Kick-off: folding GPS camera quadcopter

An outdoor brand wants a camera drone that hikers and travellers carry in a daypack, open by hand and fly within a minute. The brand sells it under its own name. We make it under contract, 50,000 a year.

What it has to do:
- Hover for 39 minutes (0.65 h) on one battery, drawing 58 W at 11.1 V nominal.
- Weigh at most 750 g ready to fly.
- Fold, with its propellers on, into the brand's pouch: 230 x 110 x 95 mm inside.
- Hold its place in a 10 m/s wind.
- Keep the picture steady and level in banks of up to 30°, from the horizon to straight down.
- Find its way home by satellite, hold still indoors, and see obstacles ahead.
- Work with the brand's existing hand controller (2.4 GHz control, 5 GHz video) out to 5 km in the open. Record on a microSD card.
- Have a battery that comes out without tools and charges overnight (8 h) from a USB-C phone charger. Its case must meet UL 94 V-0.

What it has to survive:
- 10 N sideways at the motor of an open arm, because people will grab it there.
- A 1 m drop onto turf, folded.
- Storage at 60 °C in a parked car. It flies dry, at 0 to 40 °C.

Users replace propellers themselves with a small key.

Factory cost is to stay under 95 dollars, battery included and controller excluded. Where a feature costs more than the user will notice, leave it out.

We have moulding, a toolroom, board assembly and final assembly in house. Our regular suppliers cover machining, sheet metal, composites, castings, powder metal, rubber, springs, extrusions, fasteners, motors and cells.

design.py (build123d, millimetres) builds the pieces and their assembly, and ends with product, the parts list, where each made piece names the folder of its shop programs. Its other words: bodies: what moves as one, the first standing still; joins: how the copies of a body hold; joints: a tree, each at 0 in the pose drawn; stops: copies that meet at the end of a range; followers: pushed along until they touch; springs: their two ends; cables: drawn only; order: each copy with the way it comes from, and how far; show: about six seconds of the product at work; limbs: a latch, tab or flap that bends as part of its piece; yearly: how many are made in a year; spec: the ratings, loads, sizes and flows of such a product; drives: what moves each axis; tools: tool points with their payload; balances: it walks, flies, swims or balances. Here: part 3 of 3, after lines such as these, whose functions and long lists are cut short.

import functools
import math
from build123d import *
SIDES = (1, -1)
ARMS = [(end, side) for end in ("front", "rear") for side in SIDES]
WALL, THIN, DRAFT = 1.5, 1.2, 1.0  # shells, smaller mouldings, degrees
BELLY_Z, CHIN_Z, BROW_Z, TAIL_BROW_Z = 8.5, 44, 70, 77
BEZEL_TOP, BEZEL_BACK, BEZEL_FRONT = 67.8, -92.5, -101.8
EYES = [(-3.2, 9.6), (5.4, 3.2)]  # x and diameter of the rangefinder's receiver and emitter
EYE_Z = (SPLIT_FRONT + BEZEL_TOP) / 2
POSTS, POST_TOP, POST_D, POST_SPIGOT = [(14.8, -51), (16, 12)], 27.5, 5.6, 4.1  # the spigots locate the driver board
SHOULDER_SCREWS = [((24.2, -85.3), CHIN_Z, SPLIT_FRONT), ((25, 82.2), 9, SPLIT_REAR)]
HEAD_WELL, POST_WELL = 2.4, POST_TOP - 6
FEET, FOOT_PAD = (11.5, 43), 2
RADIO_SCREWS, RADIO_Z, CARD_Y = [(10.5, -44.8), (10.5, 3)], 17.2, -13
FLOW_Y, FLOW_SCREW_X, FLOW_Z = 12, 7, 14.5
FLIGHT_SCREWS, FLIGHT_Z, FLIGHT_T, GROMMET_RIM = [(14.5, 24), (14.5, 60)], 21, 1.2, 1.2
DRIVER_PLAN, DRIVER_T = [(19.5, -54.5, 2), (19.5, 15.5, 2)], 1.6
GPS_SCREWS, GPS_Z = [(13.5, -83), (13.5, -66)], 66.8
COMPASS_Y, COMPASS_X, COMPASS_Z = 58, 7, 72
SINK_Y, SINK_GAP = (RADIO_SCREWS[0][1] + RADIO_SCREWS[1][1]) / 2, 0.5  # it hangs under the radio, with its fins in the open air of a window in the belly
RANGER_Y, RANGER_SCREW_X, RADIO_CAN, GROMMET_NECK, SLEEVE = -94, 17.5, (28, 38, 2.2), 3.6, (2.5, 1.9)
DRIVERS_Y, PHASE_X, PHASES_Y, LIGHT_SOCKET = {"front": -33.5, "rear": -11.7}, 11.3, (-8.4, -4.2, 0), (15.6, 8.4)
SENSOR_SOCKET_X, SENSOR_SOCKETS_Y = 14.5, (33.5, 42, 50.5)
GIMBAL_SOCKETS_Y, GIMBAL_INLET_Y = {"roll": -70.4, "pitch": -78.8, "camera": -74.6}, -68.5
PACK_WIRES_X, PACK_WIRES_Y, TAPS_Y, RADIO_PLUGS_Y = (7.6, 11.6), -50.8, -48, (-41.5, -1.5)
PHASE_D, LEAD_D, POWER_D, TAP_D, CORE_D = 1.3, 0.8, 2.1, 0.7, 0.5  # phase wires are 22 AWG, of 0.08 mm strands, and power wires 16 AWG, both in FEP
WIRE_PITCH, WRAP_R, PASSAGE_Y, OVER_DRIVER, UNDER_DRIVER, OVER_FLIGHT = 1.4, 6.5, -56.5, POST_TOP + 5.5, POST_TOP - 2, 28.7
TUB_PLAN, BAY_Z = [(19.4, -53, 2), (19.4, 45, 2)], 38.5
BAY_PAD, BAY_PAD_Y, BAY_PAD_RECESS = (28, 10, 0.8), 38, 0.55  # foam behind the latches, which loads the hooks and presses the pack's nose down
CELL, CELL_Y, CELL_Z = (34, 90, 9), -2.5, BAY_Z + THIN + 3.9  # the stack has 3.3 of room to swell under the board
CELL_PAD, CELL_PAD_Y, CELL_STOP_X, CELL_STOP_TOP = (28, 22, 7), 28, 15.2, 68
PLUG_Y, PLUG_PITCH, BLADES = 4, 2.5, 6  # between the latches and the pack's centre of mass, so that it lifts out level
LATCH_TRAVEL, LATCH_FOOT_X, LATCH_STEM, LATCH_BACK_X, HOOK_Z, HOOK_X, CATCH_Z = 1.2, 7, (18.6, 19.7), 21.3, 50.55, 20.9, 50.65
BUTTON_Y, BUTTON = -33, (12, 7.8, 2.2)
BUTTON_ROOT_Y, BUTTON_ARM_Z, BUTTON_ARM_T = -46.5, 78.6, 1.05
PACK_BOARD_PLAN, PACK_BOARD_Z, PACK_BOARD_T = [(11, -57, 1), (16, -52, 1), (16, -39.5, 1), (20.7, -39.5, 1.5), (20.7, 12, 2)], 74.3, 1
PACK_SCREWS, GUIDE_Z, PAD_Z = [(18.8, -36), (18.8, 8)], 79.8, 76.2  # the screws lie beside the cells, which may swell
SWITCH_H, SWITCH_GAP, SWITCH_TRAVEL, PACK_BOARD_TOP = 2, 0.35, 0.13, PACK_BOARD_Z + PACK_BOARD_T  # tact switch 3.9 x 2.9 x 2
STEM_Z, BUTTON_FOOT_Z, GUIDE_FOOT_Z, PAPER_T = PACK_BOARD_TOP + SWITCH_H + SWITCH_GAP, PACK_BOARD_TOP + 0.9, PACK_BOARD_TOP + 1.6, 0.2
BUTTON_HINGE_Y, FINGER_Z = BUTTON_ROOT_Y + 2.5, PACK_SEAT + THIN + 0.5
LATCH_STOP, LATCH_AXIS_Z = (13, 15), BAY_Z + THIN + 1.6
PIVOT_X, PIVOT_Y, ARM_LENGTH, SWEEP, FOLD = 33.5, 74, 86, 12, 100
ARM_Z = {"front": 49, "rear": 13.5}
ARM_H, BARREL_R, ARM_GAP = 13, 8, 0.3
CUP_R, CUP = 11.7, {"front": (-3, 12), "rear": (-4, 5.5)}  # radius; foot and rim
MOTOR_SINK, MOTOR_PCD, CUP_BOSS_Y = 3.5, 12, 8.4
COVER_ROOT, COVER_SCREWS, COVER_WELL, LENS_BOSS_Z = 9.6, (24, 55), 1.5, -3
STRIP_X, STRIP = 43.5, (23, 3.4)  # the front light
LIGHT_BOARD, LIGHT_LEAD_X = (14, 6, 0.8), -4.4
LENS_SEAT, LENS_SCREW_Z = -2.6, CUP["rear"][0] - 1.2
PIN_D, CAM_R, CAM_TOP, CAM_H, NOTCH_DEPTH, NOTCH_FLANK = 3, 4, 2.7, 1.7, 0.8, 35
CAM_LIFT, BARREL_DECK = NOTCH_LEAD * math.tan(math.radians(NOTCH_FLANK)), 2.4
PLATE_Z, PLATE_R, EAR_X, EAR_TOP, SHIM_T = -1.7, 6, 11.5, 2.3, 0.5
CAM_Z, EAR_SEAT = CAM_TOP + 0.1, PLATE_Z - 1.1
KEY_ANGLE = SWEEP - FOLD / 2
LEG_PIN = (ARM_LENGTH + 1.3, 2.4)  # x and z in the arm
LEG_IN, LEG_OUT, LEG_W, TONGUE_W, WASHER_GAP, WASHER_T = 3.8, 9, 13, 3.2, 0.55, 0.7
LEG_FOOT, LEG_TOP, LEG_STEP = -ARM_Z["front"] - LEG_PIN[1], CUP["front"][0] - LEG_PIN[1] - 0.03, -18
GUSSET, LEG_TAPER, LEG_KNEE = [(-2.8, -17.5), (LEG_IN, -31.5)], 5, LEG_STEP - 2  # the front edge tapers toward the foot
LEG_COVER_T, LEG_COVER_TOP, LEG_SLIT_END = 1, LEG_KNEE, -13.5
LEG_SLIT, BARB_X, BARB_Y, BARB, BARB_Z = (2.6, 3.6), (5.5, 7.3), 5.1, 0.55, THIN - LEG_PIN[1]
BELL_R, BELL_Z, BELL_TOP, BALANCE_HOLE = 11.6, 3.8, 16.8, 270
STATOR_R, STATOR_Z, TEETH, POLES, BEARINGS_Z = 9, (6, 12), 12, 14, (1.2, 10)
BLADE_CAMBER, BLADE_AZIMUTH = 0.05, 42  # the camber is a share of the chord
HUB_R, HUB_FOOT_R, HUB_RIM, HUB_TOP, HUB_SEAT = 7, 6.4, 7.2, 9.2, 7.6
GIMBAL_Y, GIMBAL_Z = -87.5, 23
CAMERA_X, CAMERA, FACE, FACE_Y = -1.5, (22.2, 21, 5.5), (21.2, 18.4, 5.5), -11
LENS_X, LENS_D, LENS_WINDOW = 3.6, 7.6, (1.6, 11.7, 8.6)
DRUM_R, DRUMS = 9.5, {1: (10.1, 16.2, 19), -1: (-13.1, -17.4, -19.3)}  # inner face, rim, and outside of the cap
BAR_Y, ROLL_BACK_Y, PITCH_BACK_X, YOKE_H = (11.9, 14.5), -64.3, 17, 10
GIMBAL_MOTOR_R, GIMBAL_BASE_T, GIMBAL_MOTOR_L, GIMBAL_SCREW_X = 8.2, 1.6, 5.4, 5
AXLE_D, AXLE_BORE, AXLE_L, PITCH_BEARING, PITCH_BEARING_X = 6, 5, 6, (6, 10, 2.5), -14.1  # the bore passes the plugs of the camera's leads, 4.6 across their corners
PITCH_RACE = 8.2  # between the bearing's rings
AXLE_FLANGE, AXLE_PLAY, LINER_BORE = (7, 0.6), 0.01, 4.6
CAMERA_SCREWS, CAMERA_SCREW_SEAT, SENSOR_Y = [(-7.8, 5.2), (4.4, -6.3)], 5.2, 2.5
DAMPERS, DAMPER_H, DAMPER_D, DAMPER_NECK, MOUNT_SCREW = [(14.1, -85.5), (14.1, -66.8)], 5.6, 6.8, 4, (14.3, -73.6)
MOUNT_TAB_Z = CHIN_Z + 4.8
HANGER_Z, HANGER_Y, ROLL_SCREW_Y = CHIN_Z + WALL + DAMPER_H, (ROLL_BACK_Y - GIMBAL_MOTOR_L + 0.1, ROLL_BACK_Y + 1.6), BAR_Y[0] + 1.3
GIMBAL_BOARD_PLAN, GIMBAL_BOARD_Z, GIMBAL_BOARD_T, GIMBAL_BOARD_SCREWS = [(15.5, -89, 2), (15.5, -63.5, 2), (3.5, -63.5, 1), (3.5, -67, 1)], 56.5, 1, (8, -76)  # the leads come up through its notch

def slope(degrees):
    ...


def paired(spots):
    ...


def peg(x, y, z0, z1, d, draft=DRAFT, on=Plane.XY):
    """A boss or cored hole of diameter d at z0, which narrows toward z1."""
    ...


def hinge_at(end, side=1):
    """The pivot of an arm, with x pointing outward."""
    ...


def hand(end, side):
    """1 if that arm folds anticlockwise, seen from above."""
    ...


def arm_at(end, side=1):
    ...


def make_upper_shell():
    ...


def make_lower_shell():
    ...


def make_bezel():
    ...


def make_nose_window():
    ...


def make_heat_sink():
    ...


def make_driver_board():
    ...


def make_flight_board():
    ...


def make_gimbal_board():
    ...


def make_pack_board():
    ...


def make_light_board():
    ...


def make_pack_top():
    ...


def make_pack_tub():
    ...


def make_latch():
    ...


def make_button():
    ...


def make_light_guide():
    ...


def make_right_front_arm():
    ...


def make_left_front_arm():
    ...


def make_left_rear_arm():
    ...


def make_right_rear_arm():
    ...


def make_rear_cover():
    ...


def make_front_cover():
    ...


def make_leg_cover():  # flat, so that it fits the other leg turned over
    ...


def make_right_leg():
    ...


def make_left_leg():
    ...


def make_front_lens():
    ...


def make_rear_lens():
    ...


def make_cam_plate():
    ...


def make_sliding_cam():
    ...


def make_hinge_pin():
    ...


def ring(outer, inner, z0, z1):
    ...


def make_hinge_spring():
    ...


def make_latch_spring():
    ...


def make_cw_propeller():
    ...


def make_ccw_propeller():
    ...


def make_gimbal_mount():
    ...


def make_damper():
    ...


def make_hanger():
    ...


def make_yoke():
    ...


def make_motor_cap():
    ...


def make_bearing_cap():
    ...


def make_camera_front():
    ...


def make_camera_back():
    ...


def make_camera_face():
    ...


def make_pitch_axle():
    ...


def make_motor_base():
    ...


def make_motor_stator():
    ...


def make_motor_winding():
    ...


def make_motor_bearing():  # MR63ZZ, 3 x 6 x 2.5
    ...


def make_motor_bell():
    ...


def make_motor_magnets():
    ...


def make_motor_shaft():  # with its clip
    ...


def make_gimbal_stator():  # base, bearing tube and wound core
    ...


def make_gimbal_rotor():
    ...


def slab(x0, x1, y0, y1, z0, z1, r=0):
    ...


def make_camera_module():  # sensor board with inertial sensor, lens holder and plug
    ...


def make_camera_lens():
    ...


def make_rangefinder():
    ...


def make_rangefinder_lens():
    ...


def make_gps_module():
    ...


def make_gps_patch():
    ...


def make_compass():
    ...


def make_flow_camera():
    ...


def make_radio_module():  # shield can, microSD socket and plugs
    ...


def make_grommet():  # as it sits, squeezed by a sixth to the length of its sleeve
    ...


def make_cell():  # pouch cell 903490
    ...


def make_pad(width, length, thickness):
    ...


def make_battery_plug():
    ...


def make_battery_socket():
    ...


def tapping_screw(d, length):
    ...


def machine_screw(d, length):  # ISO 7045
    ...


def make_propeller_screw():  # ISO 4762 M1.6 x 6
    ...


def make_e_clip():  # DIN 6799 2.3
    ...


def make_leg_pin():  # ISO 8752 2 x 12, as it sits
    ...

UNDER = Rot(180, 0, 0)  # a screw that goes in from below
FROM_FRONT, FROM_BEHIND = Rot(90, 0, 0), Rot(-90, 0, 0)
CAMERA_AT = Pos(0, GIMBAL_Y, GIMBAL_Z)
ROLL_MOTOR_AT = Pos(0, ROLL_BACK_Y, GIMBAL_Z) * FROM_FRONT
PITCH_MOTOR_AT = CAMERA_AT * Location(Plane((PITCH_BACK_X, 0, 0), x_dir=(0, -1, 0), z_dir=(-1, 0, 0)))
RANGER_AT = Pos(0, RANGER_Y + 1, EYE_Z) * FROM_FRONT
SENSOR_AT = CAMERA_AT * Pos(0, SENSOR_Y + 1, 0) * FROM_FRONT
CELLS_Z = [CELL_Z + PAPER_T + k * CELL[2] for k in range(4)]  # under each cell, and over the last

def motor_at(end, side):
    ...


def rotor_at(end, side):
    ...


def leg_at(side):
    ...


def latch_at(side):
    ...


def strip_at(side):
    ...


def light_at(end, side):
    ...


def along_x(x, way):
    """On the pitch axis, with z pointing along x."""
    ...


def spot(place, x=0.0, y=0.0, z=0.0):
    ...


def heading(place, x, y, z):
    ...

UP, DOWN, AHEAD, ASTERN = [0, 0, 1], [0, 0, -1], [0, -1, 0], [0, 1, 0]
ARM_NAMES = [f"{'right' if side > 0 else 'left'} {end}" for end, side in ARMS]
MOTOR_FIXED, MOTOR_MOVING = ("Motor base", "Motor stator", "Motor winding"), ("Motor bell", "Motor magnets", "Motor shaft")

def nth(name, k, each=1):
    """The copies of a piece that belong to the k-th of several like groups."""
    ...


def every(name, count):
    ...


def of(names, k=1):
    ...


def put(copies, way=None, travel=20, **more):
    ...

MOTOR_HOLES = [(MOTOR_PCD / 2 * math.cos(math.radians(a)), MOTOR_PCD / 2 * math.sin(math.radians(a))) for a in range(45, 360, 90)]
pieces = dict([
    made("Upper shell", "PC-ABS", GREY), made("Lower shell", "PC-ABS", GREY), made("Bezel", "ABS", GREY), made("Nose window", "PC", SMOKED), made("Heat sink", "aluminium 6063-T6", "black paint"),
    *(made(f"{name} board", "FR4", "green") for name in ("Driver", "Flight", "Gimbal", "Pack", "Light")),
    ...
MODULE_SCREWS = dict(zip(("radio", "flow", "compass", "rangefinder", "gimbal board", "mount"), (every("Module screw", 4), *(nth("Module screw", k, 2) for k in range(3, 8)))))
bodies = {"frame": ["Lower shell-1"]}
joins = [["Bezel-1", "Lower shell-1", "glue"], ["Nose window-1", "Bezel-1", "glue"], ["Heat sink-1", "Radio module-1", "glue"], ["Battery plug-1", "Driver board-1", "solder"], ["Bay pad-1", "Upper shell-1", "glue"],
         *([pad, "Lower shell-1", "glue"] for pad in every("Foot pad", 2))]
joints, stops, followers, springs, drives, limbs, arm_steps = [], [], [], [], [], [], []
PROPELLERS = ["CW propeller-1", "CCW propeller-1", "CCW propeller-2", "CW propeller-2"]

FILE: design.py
for k, ((end, side), name, propeller_copy) in enumerate(zip(ARMS, ARM_NAMES, PROPELLERS), 1):
    at, way, link = arm_at(end, side), hand(end, side), f"{name.capitalize()} arm-1"
    fold, rotor, cam, j = f"{name} fold", f"{name} rotor", f"{name} cam", (k - 1) % 2 + 1
    cover, lens, motor = f"{end.capitalize()} cover-{j}", f"{end.capitalize()} lens-{j}", of(MOTOR_FIXED, k) + nth("Motor bearing", k, 2)
    bodies[f"{name} arm"] = [link, cover, lens, *motor, *of(["Light board", "Hinge spring"], k), *nth("Motor screw", k, 4), *nth("Cover screw", k, 2), *nth("Cup screw", k, 2)]
    bodies[rotor], bodies[cam] = [*of(MOTOR_MOVING, k), propeller_copy, f"Propeller screw-{k}"], [f"Sliding cam-{k}"]
    along_arm = -way * (SWEEP + BLADE_AZIMUTH)  # the propeller is turned in line with its arm for folding
    joints += [{"name": fold, "type": "hinge", "on": "frame", "moves": f"{name} arm", "at": spot(at), "axis": [0, 0, way], "range": [0, FOLD], "holds_by": of(["Sliding cam", "Cam plate"], k),
                "after": {rotor: along_arm, **({f"{name} leg": 90} if end == "front" else {})}, **({"lifted": True} if end == "front" else {})},
               {"name": cam, "type": "slide", "on": f"{name} arm", "moves": cam, "at": spot(at, z=CAM_Z), "axis": UP, "range": [0, round(NOTCH_DEPTH - CAM_LIFT, 2)]},
               {"name": rotor, "type": "hinge", "on": f"{name} arm", "moves": rotor, "at": spot(motor_at(end, side)), "axis": UP}]
    stops += [{"joint": fold, "at": angle, "between": [link, "Lower shell-1"]} for angle in (0, FOLD)]
    followers.append({"joint": cam, "between": of(["Sliding cam", "Cam plate"], k), "toward": -1})
    springs.append({"copy": f"Hinge spring-{k}", "from": [cam, spot(at, z=CAM_Z + CAM_LIFT + CAM_H)], "to": [f"{name} arm", spot(at, z=ARM_H - THIN)]})
    drives.append({"joint": rotor, "by": of(["Motor stator", "Motor bell"], k), "rated": 0.03, "peak": 0.05, "speed": 10000 * 6})
    joins += [[screw, held, "glue"] for held, screws in ((f"Motor shaft-{k}", nth("Propeller screw", k)), (f"Motor base-{k}", nth("Motor screw", k, 4)), (f"Cam plate-{k}", nth("Hinge screw", k)))
              for screw in screws]  # a locking compound on the thread, which a key undoes
    steps = [put(link), put(motor + of(MOTOR_MOVING, k), UP, 25), put(nth("Motor screw", k, 4), DOWN)]
    if end == "front":
        stand, strut, across = f"{name} leg", f"{name.split()[0].capitalize()} leg-1", heading(at, 0, 1, 0)
        bodies[stand] = [strut, *of(["Antenna", "Leg cover"], k), *nth("Leg washer", k, 2)]  # the barbs hold it down, the washers folded
        bodies[f"{name} arm"].append(f"Leg pin-{k}")
        joints.append({"name": stand, "type": "hinge", "on": f"{name} arm", "moves": stand, "at": spot(leg_at(side)), "axis": across, "range": [0, 90], "holds_by": [strut, cover], "lifted": True})
        for n, cheek in enumerate(SIDES, 1):
            ys = sorted((cheek * sum(LEG_SLIT) / 2, cheek * LEG_W))
            limbs.append({"name": f"{stand} barb {n}", "of": strut, "box": [[LEG_IN - 1, ys[0], LEG_SLIT_END], [LEG_OUT + 1, ys[1], 2]], "at": spot(leg_at(side), LEG_OUT - WALL, cheek * (LEG_W / 2 - WALL), LEG_SLIT_END),
                          "axis": heading(leg_at(side), cheek, 0, 0), "range": [0, round(math.degrees((BARB + 0.05) / (BARB_Z - LEG_SLIT_END)), 1)]})
            followers.append({"joint": limbs[-1]["name"], "between": [limbs[-1]["name"], cover], "toward": -1})
        stops += [{"joint": stand, "at": angle, "between": [strut, link]} for angle in (0, 90)]
        joins += [[lens, link, "glue"], [f"Light board-{k}", cover, "glue"], [f"Leg pin-{k}", cover, "press"], *([held, strut, "glue"] for held in bodies[stand][1:])]
        steps += [put(lens, DOWN), {"group": stand, "steps": [put(strut), *(put(held, heading(at, -1, 0, 0)) for held in of(["Antenna", "Leg cover"], k)),
                                                              *(put(washer, heading(at, 0, -cheek, 0)) for washer, cheek in zip(nth("Leg washer", k, 2), SIDES))]},
                  {"group": f"{name} cover", "steps": [put(cover), put(f"Light board-{k}", UP), put(f"@{stand}", DOWN), put(f"Leg pin-{k}", across)]},
                  put(f"@{name} cover", DOWN), put(nth("Cover screw", k, 2) + nth("Cup screw", k, 2), DOWN)]
    else:
        joins.append([f"Light board-{k}", lens, "glue"])
        steps += [put(cover, DOWN), {"group": f"{name} light", "steps": [put(lens), put(f"Light board-{k}", UP)]}, put(f"@{name} light", DOWN), put(nth("Cover screw", k, 2) + nth("Cup screw", k, 2), DOWN)]
    steps += [put(f"Hinge spring-{k}", DOWN), put(f"Sliding cam-{k}", DOWN), put(f"Cam plate-{k}", DOWN), put(f"Shim-{k}", UP), put(f"Hinge pin-{k}", UP), put(f"Clip-{k}", [-side, 0, 0])]
    arm_steps += [{"group": f"{name} arm", "steps": steps}, put(f"@{name} arm", UP, 60), put(f"Hinge screw-{k}", DOWN)]

CAMERA_COPIES = of(["Camera front", "Camera back", "Camera face", "Camera module", "Camera lens"]) + every("Camera screw", 2)
bodies |= {"yoke": [*of(["Yoke", "Motor cap", "Bearing cap", "Pitch bearing outer", "Gimbal rotor"]), "Gimbal stator-2", "Gimbal screw-3"],
           "camera": [*CAMERA_COPIES, *of(["Pitch axle", "Axle liner", "Pitch bearing inner"]), "Gimbal rotor-2"],
           "battery": [*of(["Pack tub", "Pack top", "Pack board", "Button", "Light guide", "Battery socket", "Cell pad"]), *every("Cell", 3), *every("Cell paper", 2), *every("Pack screw", 4), *every("Latch spring", 2)],
           "right latch": ["Latch-1"], "left latch": ["Latch-2"]}

joins += [["Gimbal stator-2", "Yoke-1", "glue"], ["Motor cap-1", "Yoke-1", "glue"], ["Bearing cap-1", "Yoke-1", "glue"], ["Pitch bearing outer-1", "Yoke-1", "glue"], ["Camera face-1", "Camera front-1", "glue"],
          ["Pitch axle-1", "Camera front-1", "glue"], ["Axle liner-1", "Pitch axle-1", "glue"], ["Gimbal rotor-2", "Camera front-1", "glue"],
          *([screw, "Gimbal stator-1", "glue"] for screw in every("Gimbal screw", 2)), ["Gimbal screw-3", "Gimbal rotor-1", "glue"],  # a locking compound on the thread
          ["Pack top-1", "Pack tub-1", "weld"],  # by ultrasound, which melts the ridge on the tub's flange
          ["Button-1", "Pack top-1", "glue"], ["Light guide-1", "Pack top-1", "glue"], ["Battery socket-1", "Pack tub-1", "glue"],
          ["Cell paper-1", "Pack tub-1", "glue"], ["Cell-1", "Cell paper-1", "glue"], ["Cell-2", "Cell-1", "glue"], ["Cell-3", "Cell-2", "glue"], ["Cell paper-2", "Cell-3", "glue"], ["Cell pad-1", "Cell paper-2", "glue"],
          ["Cell pad-1", "Pack top-1", "glue"], ["Battery socket-1", "Cell paper-1", "glue"]]
joints += [{"name": "gimbal roll", "type": "hinge", "on": "frame", "moves": "yoke", "at": [0, ROLL_BACK_Y, GIMBAL_Z], "axis": ASTERN, "range": [-35, 35]},
           {"name": "gimbal pitch", "type": "hinge", "on": "yoke", "moves": "camera", "at": spot(CAMERA_AT), "axis": [1, 0, 0], "range": [-20, 105]},
           {"name": "battery", "type": "slide", "on": "frame", "moves": "battery", "at": [0, 0, BAY_Z], "axis": UP, "range": [0, 45], "comes_out": True,
            "after": {"right latch": LATCH_TRAVEL, "left latch": LATCH_TRAVEL}, "holds_by": ["Latch-1", "Upper shell-1"]}]
stops.append({"joint": "battery", "at": 0, "between": ["Pack tub-1", "Upper shell-1"]})
for k, (side, name) in enumerate(zip(SIDES, ("right latch", "left latch")), 1):
    joints.append({"name": name, "type": "slide", "on": "battery", "moves": name, "at": spot(latch_at(side), LATCH_FOOT_X, 0, LATCH_AXIS_Z), "axis": [-side, 0, 0], "range": [0, LATCH_TRAVEL]})
    stops += [{"joint": name, "at": end, "between": [f"Latch-{k}", "Pack tub-1"]} for end in (0, LATCH_TRAVEL)]
    springs.append({"copy": f"Latch spring-{k}", "from": ["battery", spot(latch_at(side), THIN / 2, 0, LATCH_AXIS_Z)], "to": [name, spot(latch_at(side), LATCH_FOOT_X, 0, LATCH_AXIS_Z)]})
drives += [{"joint": name, "by": of(["Gimbal stator", "Gimbal rotor"], k), "rated": 0.002, "peak": 0.003, "speed": 120} for k, name in enumerate(("gimbal roll", "gimbal pitch"), 1)]

airframe_steps = [
    put("Lower shell-1"), put(every("Foot pad", 2), DOWN), put("Flow camera-1", UP, 50), put(MODULE_SCREWS["flow"], UP, 50),
    {"group": "radio", "steps": [put("Radio module-1"), put("Heat sink-1", DOWN)]}, put("@radio", UP, 50), put(MODULE_SCREWS["radio"], UP, 50),
    {"group": "flight board", "steps": [put("Flight board-1"), put(every("Grommet", 4), UP), put(every("Sleeve", 4), UP)]}, put("@flight board", UP, 50), put(every("Board screw", 4), UP, 50),
    *arm_steps,
    {"group": "camera", "steps": [put("Camera front-1"), put(of(["Camera module", "Camera lens"]), ASTERN), put("Camera back-1", ASTERN), put(every("Camera screw", 2), ASTERN), put("Camera face-1", AHEAD)]},
    {"group": "gimbal", "steps": [
        put("Hanger-1"), put(of(["Gimbal stator", "Gimbal rotor"]), AHEAD, 30), put(every("Gimbal screw", 2), ASTERN), put("Gimbal mount-1", AHEAD, 50), put(every("Damper", 4), UP),
        put("Yoke-1", AHEAD, 40), put("Gimbal screw-3", AHEAD, 40), put("@camera", AHEAD, 30), put(of(["Gimbal stator", "Gimbal rotor"], 2), [1, 0, 0]), put("Motor cap-1", [1, 0, 0]),
        put(of(["Pitch bearing outer", "Pitch bearing inner"]), [-1, 0, 0]), put("Pitch axle-1", [-1, 0, 0]), put("Axle liner-1", [-1, 0, 0]), put("Bearing cap-1", [-1, 0, 0])]},
    put("@gimbal", DOWN, 60), put(MODULE_SCREWS["mount"], UP, 30), put("Gimbal board-1", UP, 30), put(MODULE_SCREWS["gimbal board"], UP, 30),
    {"group": "nose", "steps": [put("Bezel-1"), put("Nose window-1", AHEAD), put(of(["Rangefinder", "Rangefinder lens"]), ASTERN), put(MODULE_SCREWS["rangefinder"], ASTERN)]}, put("@nose", UP, 30),
    # all leads are now laid in the open belly and plugged into radio and flight board; then the driver board covers them, and the motors' wires are soldered to it
    {"group": "driver board", "steps": [put("Driver board-1"), put("Battery plug-1", UP)]}, put("@driver board", UP, 50),
    {"group": "GPS", "steps": [put(of(["GPS module", "GPS patch"])), put(nth("Grommet", 2, 4), UP), put(nth("Sleeve", 2, 4), DOWN)]},
    {"group": "upper shell", "steps": [put("Upper shell-1"), put("@GPS", DOWN, 60), put(nth("Board screw", 2, 4), DOWN, 60), put("Compass-1", DOWN, 60), put(MODULE_SCREWS["compass"], DOWN, 60), put("Bay pad-1", UP, 60)]},
    # GPS and compass are plugged on their service loops while the shell is held clear
    put("@upper shell", UP, 70), put(every("Shell screw", 8), DOWN, 45),
]
order = [
    # cells, socket and board are wired in the open, and go into the top together; the board's screws lie beside the cells
    {"group": "cells", "steps": [put("Cell paper-1"), *(put(layer, UP, 30) for layer in (*every("Cell", 3), "Cell paper-2", "Cell pad-1")), put("Battery socket-1", DOWN)]},
    {"group": "pack top", "steps": [put("Pack top-1"), put(of(["Light guide", "Button"]), DOWN, 35), put("Pack board-1", DOWN, 30), put("@cells", DOWN, 30), put(every("Pack screw", 4), DOWN, 45)]},
    {"group": "battery", "steps": [put("Pack tub-1"), *({"group": f"latch {k}", "steps": [put(f"Latch-{k}"), put(f"Latch spring-{k}", [-side, 0, 0])]} for k, side in enumerate(SIDES, 1)),
                                   put("@latch 1", UP), put("@latch 2", UP), put("@pack top", UP, 40)]},
    {"group": "airframe", "steps": airframe_steps}, put("@battery"), put("@airframe", DOWN, 50, aside={"Latch-1": [-LATCH_TRAVEL, 0, 0], "Latch-2": [LATCH_TRAVEL, 0, 0]}),
    put(PROPELLERS, UP), put(every("Propeller screw", 4), UP),
]

# Rails
#   11.1 V, 6.2 A in hover and held to 20 A: three cells, the pack board's 30 A fuse, shunt and switches (its button cuts every drive), the blade connector, the driver board
#   5 V, 3 A: converter on the driver board, for flight board, radio, GPS, rangefinder, gimbal, camera and lights
#   3.3 V, 0.6 A: one regulator each on the driver, flight and gimbal boards
#   5 V, 2 A in: USB-C on the pack board, stepped up to charge the cells at 0.7 A; charger and gauge have a 1.5 A fuse
# Loads
#   rotor motors, 1.4 A each in hover (6,650 rpm, 1.63 N) and 4.8 A at most (10,000 rpm, 3.7 N): a sensorless bridge each on the driver board, three phase wires through the arm and round its hinge
#   arm lights, 35 mA each: a switch on the driver board, a twin lead beside the phase wires
#   roll and pitch motors, 0.3 A each, and their Hall sensors: an STSPIN233 and an analogue input each on the gimbal board, six-way flat leads
#   camera: its inertial sensor to the gimbal board and its video to the radio, two leads through the hollow pitch axle
#   radio, GPS and gimbal board: serial ports of the flight board; compass, rangefinder and flow camera: its I2C bus; four-way flat cables
#   their plugs are JST SH at both ends: four-way on 5 V, and five-way with one way empty on 3.3 V (compass, flow camera)
#   antennas: a coaxial lead from each leg to the radio


def run(body, d, corners, place=Pos(), flip=(1, 1)):
    """A cable's points and directions along a line of corners, each rounded to a little over three diameters."""
    points = [(place * Pos(flip[0] * x, flip[1] * y, z)).position for x, y, z in corners]
    ways = [(b - a).normalized() for a, b in zip(points, points[1:])]
    marks = [(points[0], ways[0])]
    for corner, before, after in zip(points[1:], ways, ways[1:]):
        reach = 3.2 * d * slope(before.get_angle(after) / 2)
        marks += [(corner - before * reach, before), (corner + after * reach, after)]
    marks.append((points[-1], ways[-1]))
    return [[body, [round(v, 3) for v in point], [round(v, 3) for v in way]] for k, (point, way) in enumerate(marks) if k == 0 or (point - marks[k - 1][0]).length > 0.3]


def cable(d, colour, *runs):
    return {"d": d, "finish": f"{colour} rubber", "through": [mark for marks in runs for mark in marks]}


def pair(one, shift):
    """The cores out and back of a lead, side by side."""
    return [one | {"through": [[body, [round(v + side * s, 2) for v, s in zip(point, shift)], way] for body, point, way in one["through"]]} for side in SIDES]


def round_hinge(y, z):
    """From the channel onto the spring cup. From there on the wire is free: it lies round the cup when the arm is open, and unwinds as it folds."""
    return [(9.6, y, z), *((WRAP_R * math.cos(math.radians(a)), WRAP_R * math.sin(math.radians(a)), z) for a in (62, 82))]


def to_driver(end, n, z):
    """The n-th wire of an arm, from the hinge through its slack loop to just over the driver board."""
    inlet = PIVOT_X - 10
    if end == "rear":
        x, level = 10.3 + WIRE_PITCH * (n % 2), OVER_DRIVER + WIRE_PITCH * (n // 2)
        return [(inlet, PIVOT_Y - 0.3, z), (inlet - 2.5, PIVOT_Y + 2.2, z), (x + 4.5, 70, z), (x, 66, z + 4), (x, 60, level - 1.6), (x, 26, level - 1.6), (x, 18, level), (x, 0, level)]
    x, riser, crown = 20 - WIRE_PITCH * n, (inlet - 2.9 + 0.4 * n, -PIVOT_Y - 7.5 + 1.1 * n), min(z + 10, 65.2)
    low = BAY_Z - 2.6
    return [(inlet, 0.3 - PIVOT_Y, z), (*riser, z), (*riser, crown), (x, -60.9, crown), (x, -60.9, 50.2), (x, PASSAGE_Y, 46.2), (x - 8.6, PASSAGE_Y, low), (x - 8.6, -49.2, low), (x - 7.2, -47, low)]


def down_passage(x, z=UNDER_DRIVER):
    """From behind the gimbal board, down in front of the battery bay."""
    return [(x, -61.2, 50.2), (x, PASSAGE_Y, 47.4), (x, PASSAGE_Y, z)]


def to_socket(side, row):
    x, y = side * SENSOR_SOCKET_X, SENSOR_SOCKETS_Y[row]
    lane, edge = x - side * (5 + 2 * row), DRIVER_PLAN[1][1]
    return [(lane, edge + 1, UNDER_DRIVER), (lane, edge + 6, OVER_FLIGHT), (x, y, OVER_FLIGHT), (x, y, FLIGHT_Z + FLIGHT_T + 3.1)]


def to_gimbal_board(x, socket):
    """Up through the gimbal board's notch, and down into a socket on top."""
    notch, top, y = GIMBAL_BOARD_PLAN[-1][1] + 1.8, GIMBAL_BOARD_Z + GIMBAL_BOARD_T, GIMBAL_SOCKETS_Y[socket]
    return [(x, notch, GIMBAL_BOARD_Z - 2.2), (x, notch, top + 4.6), (0, y, top + 4.6), (0, y, top + 1.8)]


cables, board_top, radio_top = [], POST_TOP + DRIVER_T, RADIO_Z + 3
for (end, side), name in zip(ARMS, ARM_NAMES):
    body, at, flip, floor = f"{name} arm", arm_at(end, side), (1, hand(end, side)), CUP[end][1] - MOTOR_SINK
    levels = [*(EAR_TOP + 0.8 + WIRE_PITCH * n for n in range(3)), 7, 7.9]
    for n, (colour, z) in enumerate(zip(("grey", "dark grey", "black"), levels)):
        y, hole = WIRE_PITCH * (1 - n), DRIVERS_Y[end] + side * PHASES_Y[n]
        motor = [(ARM_LENGTH - 6.3, y, floor + 4.4), (ARM_LENGTH - 7.6, y, floor + 0.9), (ARM_LENGTH - 15, y, floor + 0.9), (COVER_SCREWS[1] + 3, 4.2, z)]
        cables.append(cable(PHASE_D, colour, run(body, PHASE_D, motor + round_hinge(4.2, z), at, flip),
                            run("frame", PHASE_D, [*to_driver(end, n, ARM_Z[end] + z), (PHASE_X, hole, OVER_DRIVER), (PHASE_X, hole, board_top)], flip=(side, 1))))
    z, socket = levels[3], (LIGHT_SOCKET[0], DRIVERS_Y[end] + side * LIGHT_SOCKET[1])
    if end == "front":
        x = STRIP_X + side * LIGHT_LEAD_X
        light = [(x, -THIN / 2, 4.2), (x, 2.9, 4.2), (x - 6, 2.9, z)]
    else:
        light = [(ARM_LENGTH + LIGHT_LEAD_X, 0, -1.8), (ARM_LENGTH - 5.4, 0, -0.1), (ARM_LENGTH - 9, 0, 0.1), (ARM_LENGTH - 11.8, 0, 1.85), (ARM_LENGTH - 19, 0, 1.85), (COVER_SCREWS[1] + 4, 2.9, z)]
    cables += pair(cable(CORE_D, "black", run(body, LEAD_D, light + round_hinge(2.9, z), at, flip),
                         run("frame", LEAD_D, [*to_driver(end, 3, ARM_Z[end] + z), (*socket, OVER_DRIVER + 0.8), (*socket, board_top + 1.8)], flip=(side, 1))), (0.15, 0, 0.22))
    if end == "front":
        z = levels[4]
        cables.append(cable(LEAD_D, "black", run(f"{name} leg", LEAD_D, [(6.5, 3, GUSSET[1][1] - 2), (6.5, 3, -7.7), (3, 3, -7.7)], leg_at(side), flip),
                            run(body, LEAD_D, [(LEG_PIN[0] - 6, 3, -1), (LEG_PIN[0] - 7.5, 3, 5.4), (COVER_SCREWS[1] + 8, 2.9, z - 0.4), *round_hinge(2.9, z)], at, flip),
                            run("frame", LEAD_D, [*to_driver(end, 4, ARM_Z[end] + z)[:6], (3, PASSAGE_Y, 24), (3, RADIO_PLUGS_Y[0], 24), (3, RADIO_PLUGS_Y[0], radio_top)], flip=(side, 1))))

gimbal_top, gps_plug = GIMBAL_BOARD_Z + GIMBAL_BOARD_T, (0, -65.2)
# Service loops, which give 70 mm or more: the GPS lead's lies in front of the bay, the compass lead's in the tail
gps_loop = [(-10, -61.2, 50.2), (-10, -58, 47.4), (-10, -57.6, 43.6), (14, -57.6, 43.6), (14, -57.6, 37.6), (-16, -57.6, 37.6), (-16, -57.6, 31.6), (0, PASSAGE_Y, 31.6), (0, PASSAGE_Y, UNDER_DRIVER)]
compass_loop = [(x, COMPASS_Y, z) for x, z in ((0, 63), (-16, 63), (-16, 56), (16, 56), (16, 49), (-16, 49), (-16, 42), (0, 42), (0, 31))]
flat_cables = [cable(TAP_D, "grey", run("frame", LEAD_D, corners)) for corners in (
    [(0, 14.9, board_top + 1.4), (0, 18.4, board_top + 1.4), (0, 17.4, FLIGHT_Z + 2.6), (0, 20.6, FLIGHT_Z + 2.6)],  # driver board to flight board
    [(0, RADIO_PLUGS_Y[1], radio_top), (0, RADIO_PLUGS_Y[1], 24), *to_socket(-1, 0)],
    [(10.5, RANGER_Y + 3.5, EYE_Z), (10.5, -87, EYE_Z + 2.4), (-6, -84, EYE_Z + 2.4), (-6, -61.2, EYE_Z + 2.4), *down_passage(-6), *to_socket(-1, 1)],
    [(0, FLOW_Y, FLOW_Z + 4), (0, FLOW_Y, 23), *to_socket(-1, 2)],
    [(15.2, GIMBAL_INLET_Y, gimbal_top + 1.4), (18.8, GIMBAL_INLET_Y, gimbal_top + 1.4), (18.8, GIMBAL_INLET_Y, 47), (18.8, -61.4, 46.3), (8, -61.4, 46.3), (5, PASSAGE_Y, 46.3), (5, PASSAGE_Y, UNDER_DRIVER), *to_socket(1, 0)],
    [(*gps_plug, GPS_Z - 2.9), (-2, gps_plug[1], 63.2), (-10, -61.2, 62.5), *gps_loop, *to_socket(1, 1)],
    [(0, COMPASS_Y, COMPASS_Z - 4), *compass_loop, *to_socket(1, 2)[2:]],
    [(0, ROLL_BACK_Y - 1.2, GIMBAL_Z + GIMBAL_MOTOR_R), *to_gimbal_board(0, "roll")[1:]])]
cables += [core for flat in flat_cables for core in pair(flat, (TAP_D / 2, 0, 0))]


def over_roll(side, y):
    """A lead leaves the yoke close over the roll axis and rises in a free bow, 5 mm longer than the straight line at either end of the roll."""
    return [(side * 11.5, y, GIMBAL_Z + 12), (side * 12, y, GIMBAL_Z + 18), (side * 1.5, y, GIMBAL_Z + 19.5), (side * 1.5, y, GIMBAL_BOARD_Z - 2.2)]


cables += pair(cable(CORE_D, "black", run("yoke", LEAD_D, [(16.8, GIMBAL_MOTOR_R, 0), (16.8, 12.5, 0), (14.5, 12.5, 6), (-2, 12.5, 6), (-4.5, 12.5, 8.5)], CAMERA_AT),
                     run("frame", LEAD_D, [*over_roll(-1, -76.6), *to_gimbal_board(-1.8, "pitch")])), (0, CORE_D / 2, 0))
for z, onward in ((0.42, to_gimbal_board(1.8, "camera")),
                  (-0.42, [(3.5, -61.2, GIMBAL_BOARD_Z - 2.2), *down_passage(3.5, 24), (0, RADIO_PLUGS_Y[0], 24), (0, RADIO_PLUGS_Y[0], radio_top)])):
    y = 13.4 - z
    cables.append(cable(LEAD_D, "black", run("camera", LEAD_D, [(-6, 1.6, z), (-7.6, 1.6, z), (-10, -1, z), (-12, -1, z)], CAMERA_AT),
                        run("yoke", LEAD_D, [(-15.2, -1, z), (-17.9, -0.4, z), (-17.7, 4.4, z), (-16.9, 6.9, z), (-16.9, y, z), (-16.6, y, 6), (2, y, 6), (4.5, y, 8.5)], CAMERA_AT),
                        run("frame", LEAD_D, [*over_roll(1, GIMBAL_Y + y), *onward])))

tabs, (inner, outer), cell_z = CELL_Y - CELL[1] / 2, PACK_WIRES_X, [z + CELL[2] / 2 for z in CELLS_Z[:3]]
under_cells = CELL_Z - 1.4
for side, colour, z in ((-1, "black", cell_z[0]), (1, "red", cell_z[2] - 2)):
    cables += [cable(POWER_D, colour, run("battery", POWER_D, corners, flip=(side, 1))) for corners in (
        [(outer, tabs, z), (outer, PACK_WIRES_Y + 0.4, z + 4), (outer, PACK_WIRES_Y, PACK_BOARD_Z)],
        [(inner, PACK_WIRES_Y, PACK_BOARD_Z), (inner, PACK_WIRES_Y + 0.3, under_cells - 0.3), (inner, PLUG_Y - 4.2, under_cells)])]
for k, side in enumerate((-1, 1)):  # the links between the cells, and their taps for balancing
    joint = CELLS_Z[k + 1]
    cables += [{"d": 0.3, "finish": "nickel", "through": run("battery", 0.3, [(side * 4, tabs, cell_z[k]), (side * 4, tabs - 1.2, cell_z[k]), (side * 4, tabs - 1.2, cell_z[k + 1]), (side * 4, tabs, cell_z[k + 1])])},
               cable(TAP_D, "blue", run("battery", TAP_D, [(side * 4, tabs - 1.2, joint), (side * 1.8, tabs - 0.6, joint + 4), (side * 1.8, TAPS_Y, PACK_BOARD_Z)]))]
cables.append(cable(TAP_D, "white", run("battery", TAP_D, [(0, TAPS_Y, PACK_BOARD_Z), (0, tabs - 1.4, under_cells), (0, PLUG_Y - 4.2, under_cells)])))


def spun(turns, degrees=0):
    return {f"{name} rotor": -(360 * turns + degrees) * hand(*place) for place, name in zip(ARMS, ARM_NAMES)}


product = {
    "name": "Folding GPS camera quadcopter", "yearly": 50000, "balances": True,
    "pieces": pieces, "bodies": bodies, "joins": joins, "joints": joints, "stops": stops, "followers": followers, "springs": springs, "drives": drives, "cables": cables, "order": order,
    "limbs": [*limbs, {"name": "power button", "of": "Button-1", "box": [[-7, BUTTON_HINGE_Y, 76], [7, BUTTON_Y + 5, 83]], "at": [0, BUTTON_HINGE_Y, BUTTON_ARM_Z - BUTTON_ARM_T / 2], "axis": [-1, 0, 0],
               "range": [0, round(math.degrees((SWITCH_GAP + SWITCH_TRAVEL) / (BUTTON_Y - BUTTON_HINGE_Y)), 1)]}],
    "tools": [{"on": "Camera lens-1", "at": spot(CAMERA_AT, LENS_X, FACE_Y), "payload_kg": 0}],
    "show": [{"light": True, "seconds": 0.3}, {"move": spun(1), "seconds": 0.7}, {"move": {**spun(3), "gimbal pitch": 90}, "seconds": 1, "steady": True},
             {"move": {**spun(5), "gimbal pitch": 20, "gimbal roll": 30}, "seconds": 1, "steady": True}, {"move": {**spun(7), "gimbal pitch": -15, "gimbal roll": -30}, "seconds": 1, "steady": True},
             {"move": {**spun(8, SWEEP + BLADE_AZIMUTH), "gimbal pitch": 0, "gimbal roll": 0}, "seconds": 0.8},
             {"move": {f"{name} leg": 90 for name in ARM_NAMES[:2]}, "seconds": 0.6}, {"move": {f"{name} fold": FOLD for name in ARM_NAMES}, "seconds": 1.2}],
    "spec": {"grams": 666, "volts": 11.1, "watts": 58, "run_hours": 0.65},
}

if __name__ == "__main__":
    shell_screw, board_screw, module_screw, cover_screw, gimbal_screw = tapping_screw(2, 14), tapping_screw(1.7, 8), tapping_screw(1.7, 5), tapping_screw(1.7, 6), machine_screw(1.6, 3)
    grommet, gimbal_stator, gimbal_rotor = make_grommet(), make_gimbal_stator(), make_gimbal_rotor()
    bore, outside, width = PITCH_BEARING

    def copies(piece, places):
        return [place * piece for place in places]

    def at_height(spots, z, turn=Rot()):
        return [Pos(x, y, z) * turn for x, y in paired(spots)]

    arms, hinges, motors, rotors = ([place(*arm) for arm in ARMS] for place in (arm_at, hinge_at, motor_at, rotor_at))
    assembly = Compound(children=[
        Pos() * make_lower_shell(),  # Lower shell-1
        Pos() * make_upper_shell(),  # Upper shell-1
        Pos() * make_bezel(),  # Bezel-1
        Pos(0, BEZEL_FRONT + THIN, EYE_Z) * FROM_FRONT * make_nose_window(),  # Nose window-1
        RANGER_AT * make_rangefinder(),  # Rangefinder-1
        RANGER_AT * Pos(EYES[0][0], 0, 3.5) * make_rangefinder_lens(),  # Rangefinder lens-1
        Pos(0, 0, GPS_Z) * make_gps_module(),  # GPS module-1
        Pos(0, (GPS_SCREWS[0][1] + GPS_SCREWS[1][1]) / 2, GPS_Z + FLIGHT_T) * make_gps_patch(),  # GPS patch-1
        Pos(0, COMPASS_Y, COMPASS_Z - 1) * make_compass(),  # Compass-1
        Pos(0, FLOW_Y, FLOW_Z) * make_flow_camera(),  # Flow camera-1
        Pos(0, 0, RADIO_Z) * make_radio_module(),  # Radio module-1
        Pos(0, SINK_Y, RADIO_Z - RADIO_CAN[2]) * UNDER * make_heat_sink(),  # Heat sink-1
        Pos(0, 0, FLIGHT_Z) * make_flight_board(),  # Flight board-1
        Pos(0, 0, POST_TOP) * make_driver_board(),  # Driver board-1
        Pos(0, PLUG_Y, 0) * make_battery_plug(),  # Battery plug-1
        *copies(grommet, at_height(FLIGHT_SCREWS, FLIGHT_Z) + at_height(GPS_SCREWS, GPS_Z)),  # Grommet
        *copies(ring(*SLEEVE, -GROMMET_RIM, FLIGHT_T + GROMMET_RIM), at_height(FLIGHT_SCREWS, FLIGHT_Z) + at_height(GPS_SCREWS, GPS_Z)),  # Sleeve
        *copies(board_screw, at_height(FLIGHT_SCREWS, FLIGHT_Z + FLIGHT_T + GROMMET_RIM) + at_height(GPS_SCREWS, GPS_Z - GROMMET_RIM, UNDER)),  # Board screw
        *copies(module_screw, at_height(RADIO_SCREWS, RADIO_Z + 1) + at_height([(FLOW_SCREW_X, FLOW_Y)], FLOW_Z + 1) + at_height([(COMPASS_X, COMPASS_Y)], COMPASS_Z - 1, UNDER)),  # Module screw
        *copies(module_screw, at_height([(RANGER_SCREW_X, RANGER_Y + 1)], EYE_Z, FROM_BEHIND) + at_height([GIMBAL_BOARD_SCREWS], GIMBAL_BOARD_Z + GIMBAL_BOARD_T) + at_height([MOUNT_SCREW], MOUNT_TAB_Z + WALL)),  # Module screw
        *copies(shell_screw, at_height(POSTS, POST_WELL, UNDER) + [at for place, floor, _ in SHOULDER_SCREWS for at in at_height([place], floor + HEAD_WELL, UNDER)]),  # Shell screw
        *copies(Part() + peg(0, 0, 0, -FOOT_PAD, 8, 18), at_height([FEET], FOOT_PAD)),  # Foot pad

        Pos() * make_pack_top(),  # Pack top-1
        Pos() * make_pack_tub(),  # Pack tub-1
        Pos() * make_button(),  # Button-1
        Pos() * make_light_guide(),  # Light guide-1
        Pos(0, 0, PACK_BOARD_Z) * make_pack_board(),  # Pack board-1
        Pos(0, PLUG_Y, 0) * make_battery_socket(),  # Battery socket-1
        *copies(make_cell(), [Pos(0, CELL_Y, z) for z in CELLS_Z[:3]]),  # Cell
        *copies(Part() + slab(-CELL[0] / 2, CELL[0] / 2, -CELL[1] / 2, CELL[1] / 2, 0, PAPER_T), [Pos(0, CELL_Y, z) for z in (CELL_Z, CELLS_Z[3])]),  # Cell paper
        Pos(0, CELL_PAD_Y, CELLS_Z[3] + PAPER_T) * make_pad(*CELL_PAD),  # Cell pad-1
        Pos(0, BAY_PAD_Y, BAY_Z - BAY_PAD_RECESS) * make_pad(*BAY_PAD),  # Bay pad-1
        *copies(tapping_screw(1.4, 4), at_height(PACK_SCREWS, PACK_BOARD_Z, UNDER)),  # Pack screw
        *copies(make_latch(), map(latch_at, SIDES)),  # Latch
        *copies(make_latch_spring(), [latch_at(side) * Pos(THIN / 2, 0, LATCH_AXIS_Z) * Rot(0, 90, 0) for side in SIDES]),  # Latch spring

        arms[0] * make_right_front_arm(),  # Right front arm-1
        arms[1] * make_left_front_arm(),  # Left front arm-1
        arms[2] * make_right_rear_arm(),  # Right rear arm-1
        arms[3] * make_left_rear_arm(),  # Left rear arm-1
        *copies(make_front_cover(), arms[:2]),  # Front cover
        *copies(make_rear_cover(), arms[2:]),  # Rear cover
        *copies(make_front_lens(), map(strip_at, SIDES)),  # Front lens
        *copies(make_rear_lens(), [at * Pos(ARM_LENGTH, 0, 0) for at in arms[2:]]),  # Rear lens
        *copies(make_light_board(), [light_at(*arm) for arm in ARMS]),  # Light board
        *copies(cover_screw, [at * Pos(x, 0, COVER_WELL) * UNDER for at in arms for x in COVER_SCREWS]),  # Cover screw
        *copies(cover_screw, [at * Pos(ARM_LENGTH, side * CUP_BOSS_Y, z) * UNDER for at, z in zip(arms, (0, 0, LENS_SCREW_Z, LENS_SCREW_Z)) for side in SIDES]),  # Cup screw
        leg_at(1) * make_right_leg(),  # Right leg-1
        leg_at(-1) * make_left_leg(),  # Left leg-1
        *copies(make_leg_cover(), [leg_at(side) * Location(Plane((LEG_IN + LEG_COVER_T / 2, 0, 0), x_dir=(0, side, 0), z_dir=(side, 0, 0))) for side in SIDES]),  # Leg cover
        *copies(Part() + slab(LEG_OUT - WALL - 0.6, LEG_OUT - WALL, -2.2, 2.2, LEG_FOOT + 2.5, GUSSET[1][1] - 1), [leg_at(side) * Pos(0, side * LEG_TAPER / 2, 0) for side in SIDES]),  # Antenna
        *copies(make_leg_pin(), [leg_at(side) * Pos(0, 6, 0) * FROM_FRONT for side in SIDES]),  # Leg pin
        *copies(ring(5, 2.1, -WASHER_T / 2, WASHER_T / 2), [leg_at(side) * Rot(way * 90, 0, 0) * Pos(0, 0, (TONGUE_W + WASHER_GAP) / 2) for side in SIDES for way in SIDES]),  # Leg washer
        *copies(make_cam_plate(), hinges),  # Cam plate
        *copies(make_sliding_cam(), [at * Pos(0, 0, CAM_LIFT) * Rot(0, 0, KEY_ANGLE * hand(*arm)) for at, arm in zip(arms, ARMS)]),  # Sliding cam
        *copies(make_hinge_spring(), [at * Pos(0, 0, CAM_Z + CAM_LIFT + CAM_H) for at in arms]),  # Hinge spring
        *copies(make_hinge_pin(), hinges),  # Hinge pin
        *copies(ring(7, 3.2, 0, SHIM_T), [at * Pos(0, 0, ARM_H) for at in hinges]),  # Shim
        *copies(make_e_clip(), [at * Pos(0, 0, PLATE_Z - 0.6) for at in hinges]),  # Clip
        *copies(machine_screw(2, 5), [at * Pos(-EAR_X, 0, EAR_SEAT) * UNDER for at in hinges]),  # Hinge screw

        *copies(make_motor_base(), motors),  # Motor base
        *copies(make_motor_stator(), motors),  # Motor stator
        *copies(make_motor_winding(), motors),  # Motor winding
        *copies(make_motor_bearing(), [at * Pos(0, 0, z) for at in motors for z in BEARINGS_Z]),  # Motor bearing
        *copies(make_motor_bell(), rotors),  # Motor bell
        *copies(make_motor_magnets(), rotors),  # Motor magnets
        *copies(make_motor_shaft(), rotors),  # Motor shaft
        *copies(machine_screw(2, 4), [at * Pos(x, y, -THIN) * UNDER for at in motors for x, y in MOTOR_HOLES]),  # Motor screw
        *copies(make_cw_propeller(), [at * Pos(0, 0, BELL_TOP) for at in rotors[::3]]),  # CW propeller
        *copies(make_ccw_propeller(), [at * Pos(0, 0, BELL_TOP) for at in rotors[1:3]]),  # CCW propeller
        *copies(make_propeller_screw(), [at * Pos(0, 0, BELL_TOP + HUB_SEAT) for at in rotors]),  # Propeller screw

        Pos() * make_gimbal_mount(),  # Gimbal mount-1

        *copies(make_damper(), at_height(DAMPERS, CHIN_Z + WALL)),  # Damper
        Pos() * make_hanger(),  # Hanger-1
        Pos(0, 0, GIMBAL_BOARD_Z) * make_gimbal_board(),  # Gimbal board-1
        *copies(gimbal_stator, [ROLL_MOTOR_AT, PITCH_MOTOR_AT]),  # Gimbal stator
        *copies(gimbal_rotor, [ROLL_MOTOR_AT, PITCH_MOTOR_AT]),  # Gimbal rotor
        *copies(gimbal_screw, [*at_height([(GIMBAL_SCREW_X, HANGER_Y[1] - 0.25)], GIMBAL_Z, FROM_BEHIND), CAMERA_AT * Pos(0, ROLL_SCREW_Y, 0) * FROM_FRONT]),  # Gimbal screw
        CAMERA_AT * make_yoke(),  # Yoke-1
        along_x(DRUMS[1][1], 1) * make_motor_cap(),  # Motor cap-1
        along_x(DRUMS[-1][1], -1) * make_bearing_cap(),  # Bearing cap-1
        along_x(PITCH_BEARING_X, -1) * ring(outside, PITCH_RACE + 0.1, 0, width),  # Pitch bearing outer-1
        along_x(PITCH_BEARING_X, -1) * ring(PITCH_RACE, bore, 0, width),  # Pitch bearing inner-1
        along_x(PITCH_BEARING_X - width, 1) * make_pitch_axle(),  # Pitch axle-1
        along_x(PITCH_BEARING_X - width, 1) * (ring(AXLE_BORE - 0.04, LINER_BORE, -AXLE_FLANGE[1], AXLE_L) - slab(-3, 0, -0.1, 0.1, -1, AXLE_L + 1)),  # Axle liner-1
        CAMERA_AT * make_camera_front(),  # Camera front-1
        CAMERA_AT * make_camera_back(),  # Camera back-1
        CAMERA_AT * Pos(0, FACE_Y + THIN, 0) * FROM_FRONT * make_camera_face(),  # Camera face-1
        SENSOR_AT * make_camera_module(),  # Camera module-1
        SENSOR_AT * Pos(LENS_X, 0, 4) * make_camera_lens(),  # Camera lens-1
        *copies(tapping_screw(1.4, 8), [CAMERA_AT * Pos(x, CAMERA_SCREW_SEAT, z) * FROM_BEHIND for x, z in CAMERA_SCREWS]),  # Camera screw
    ])
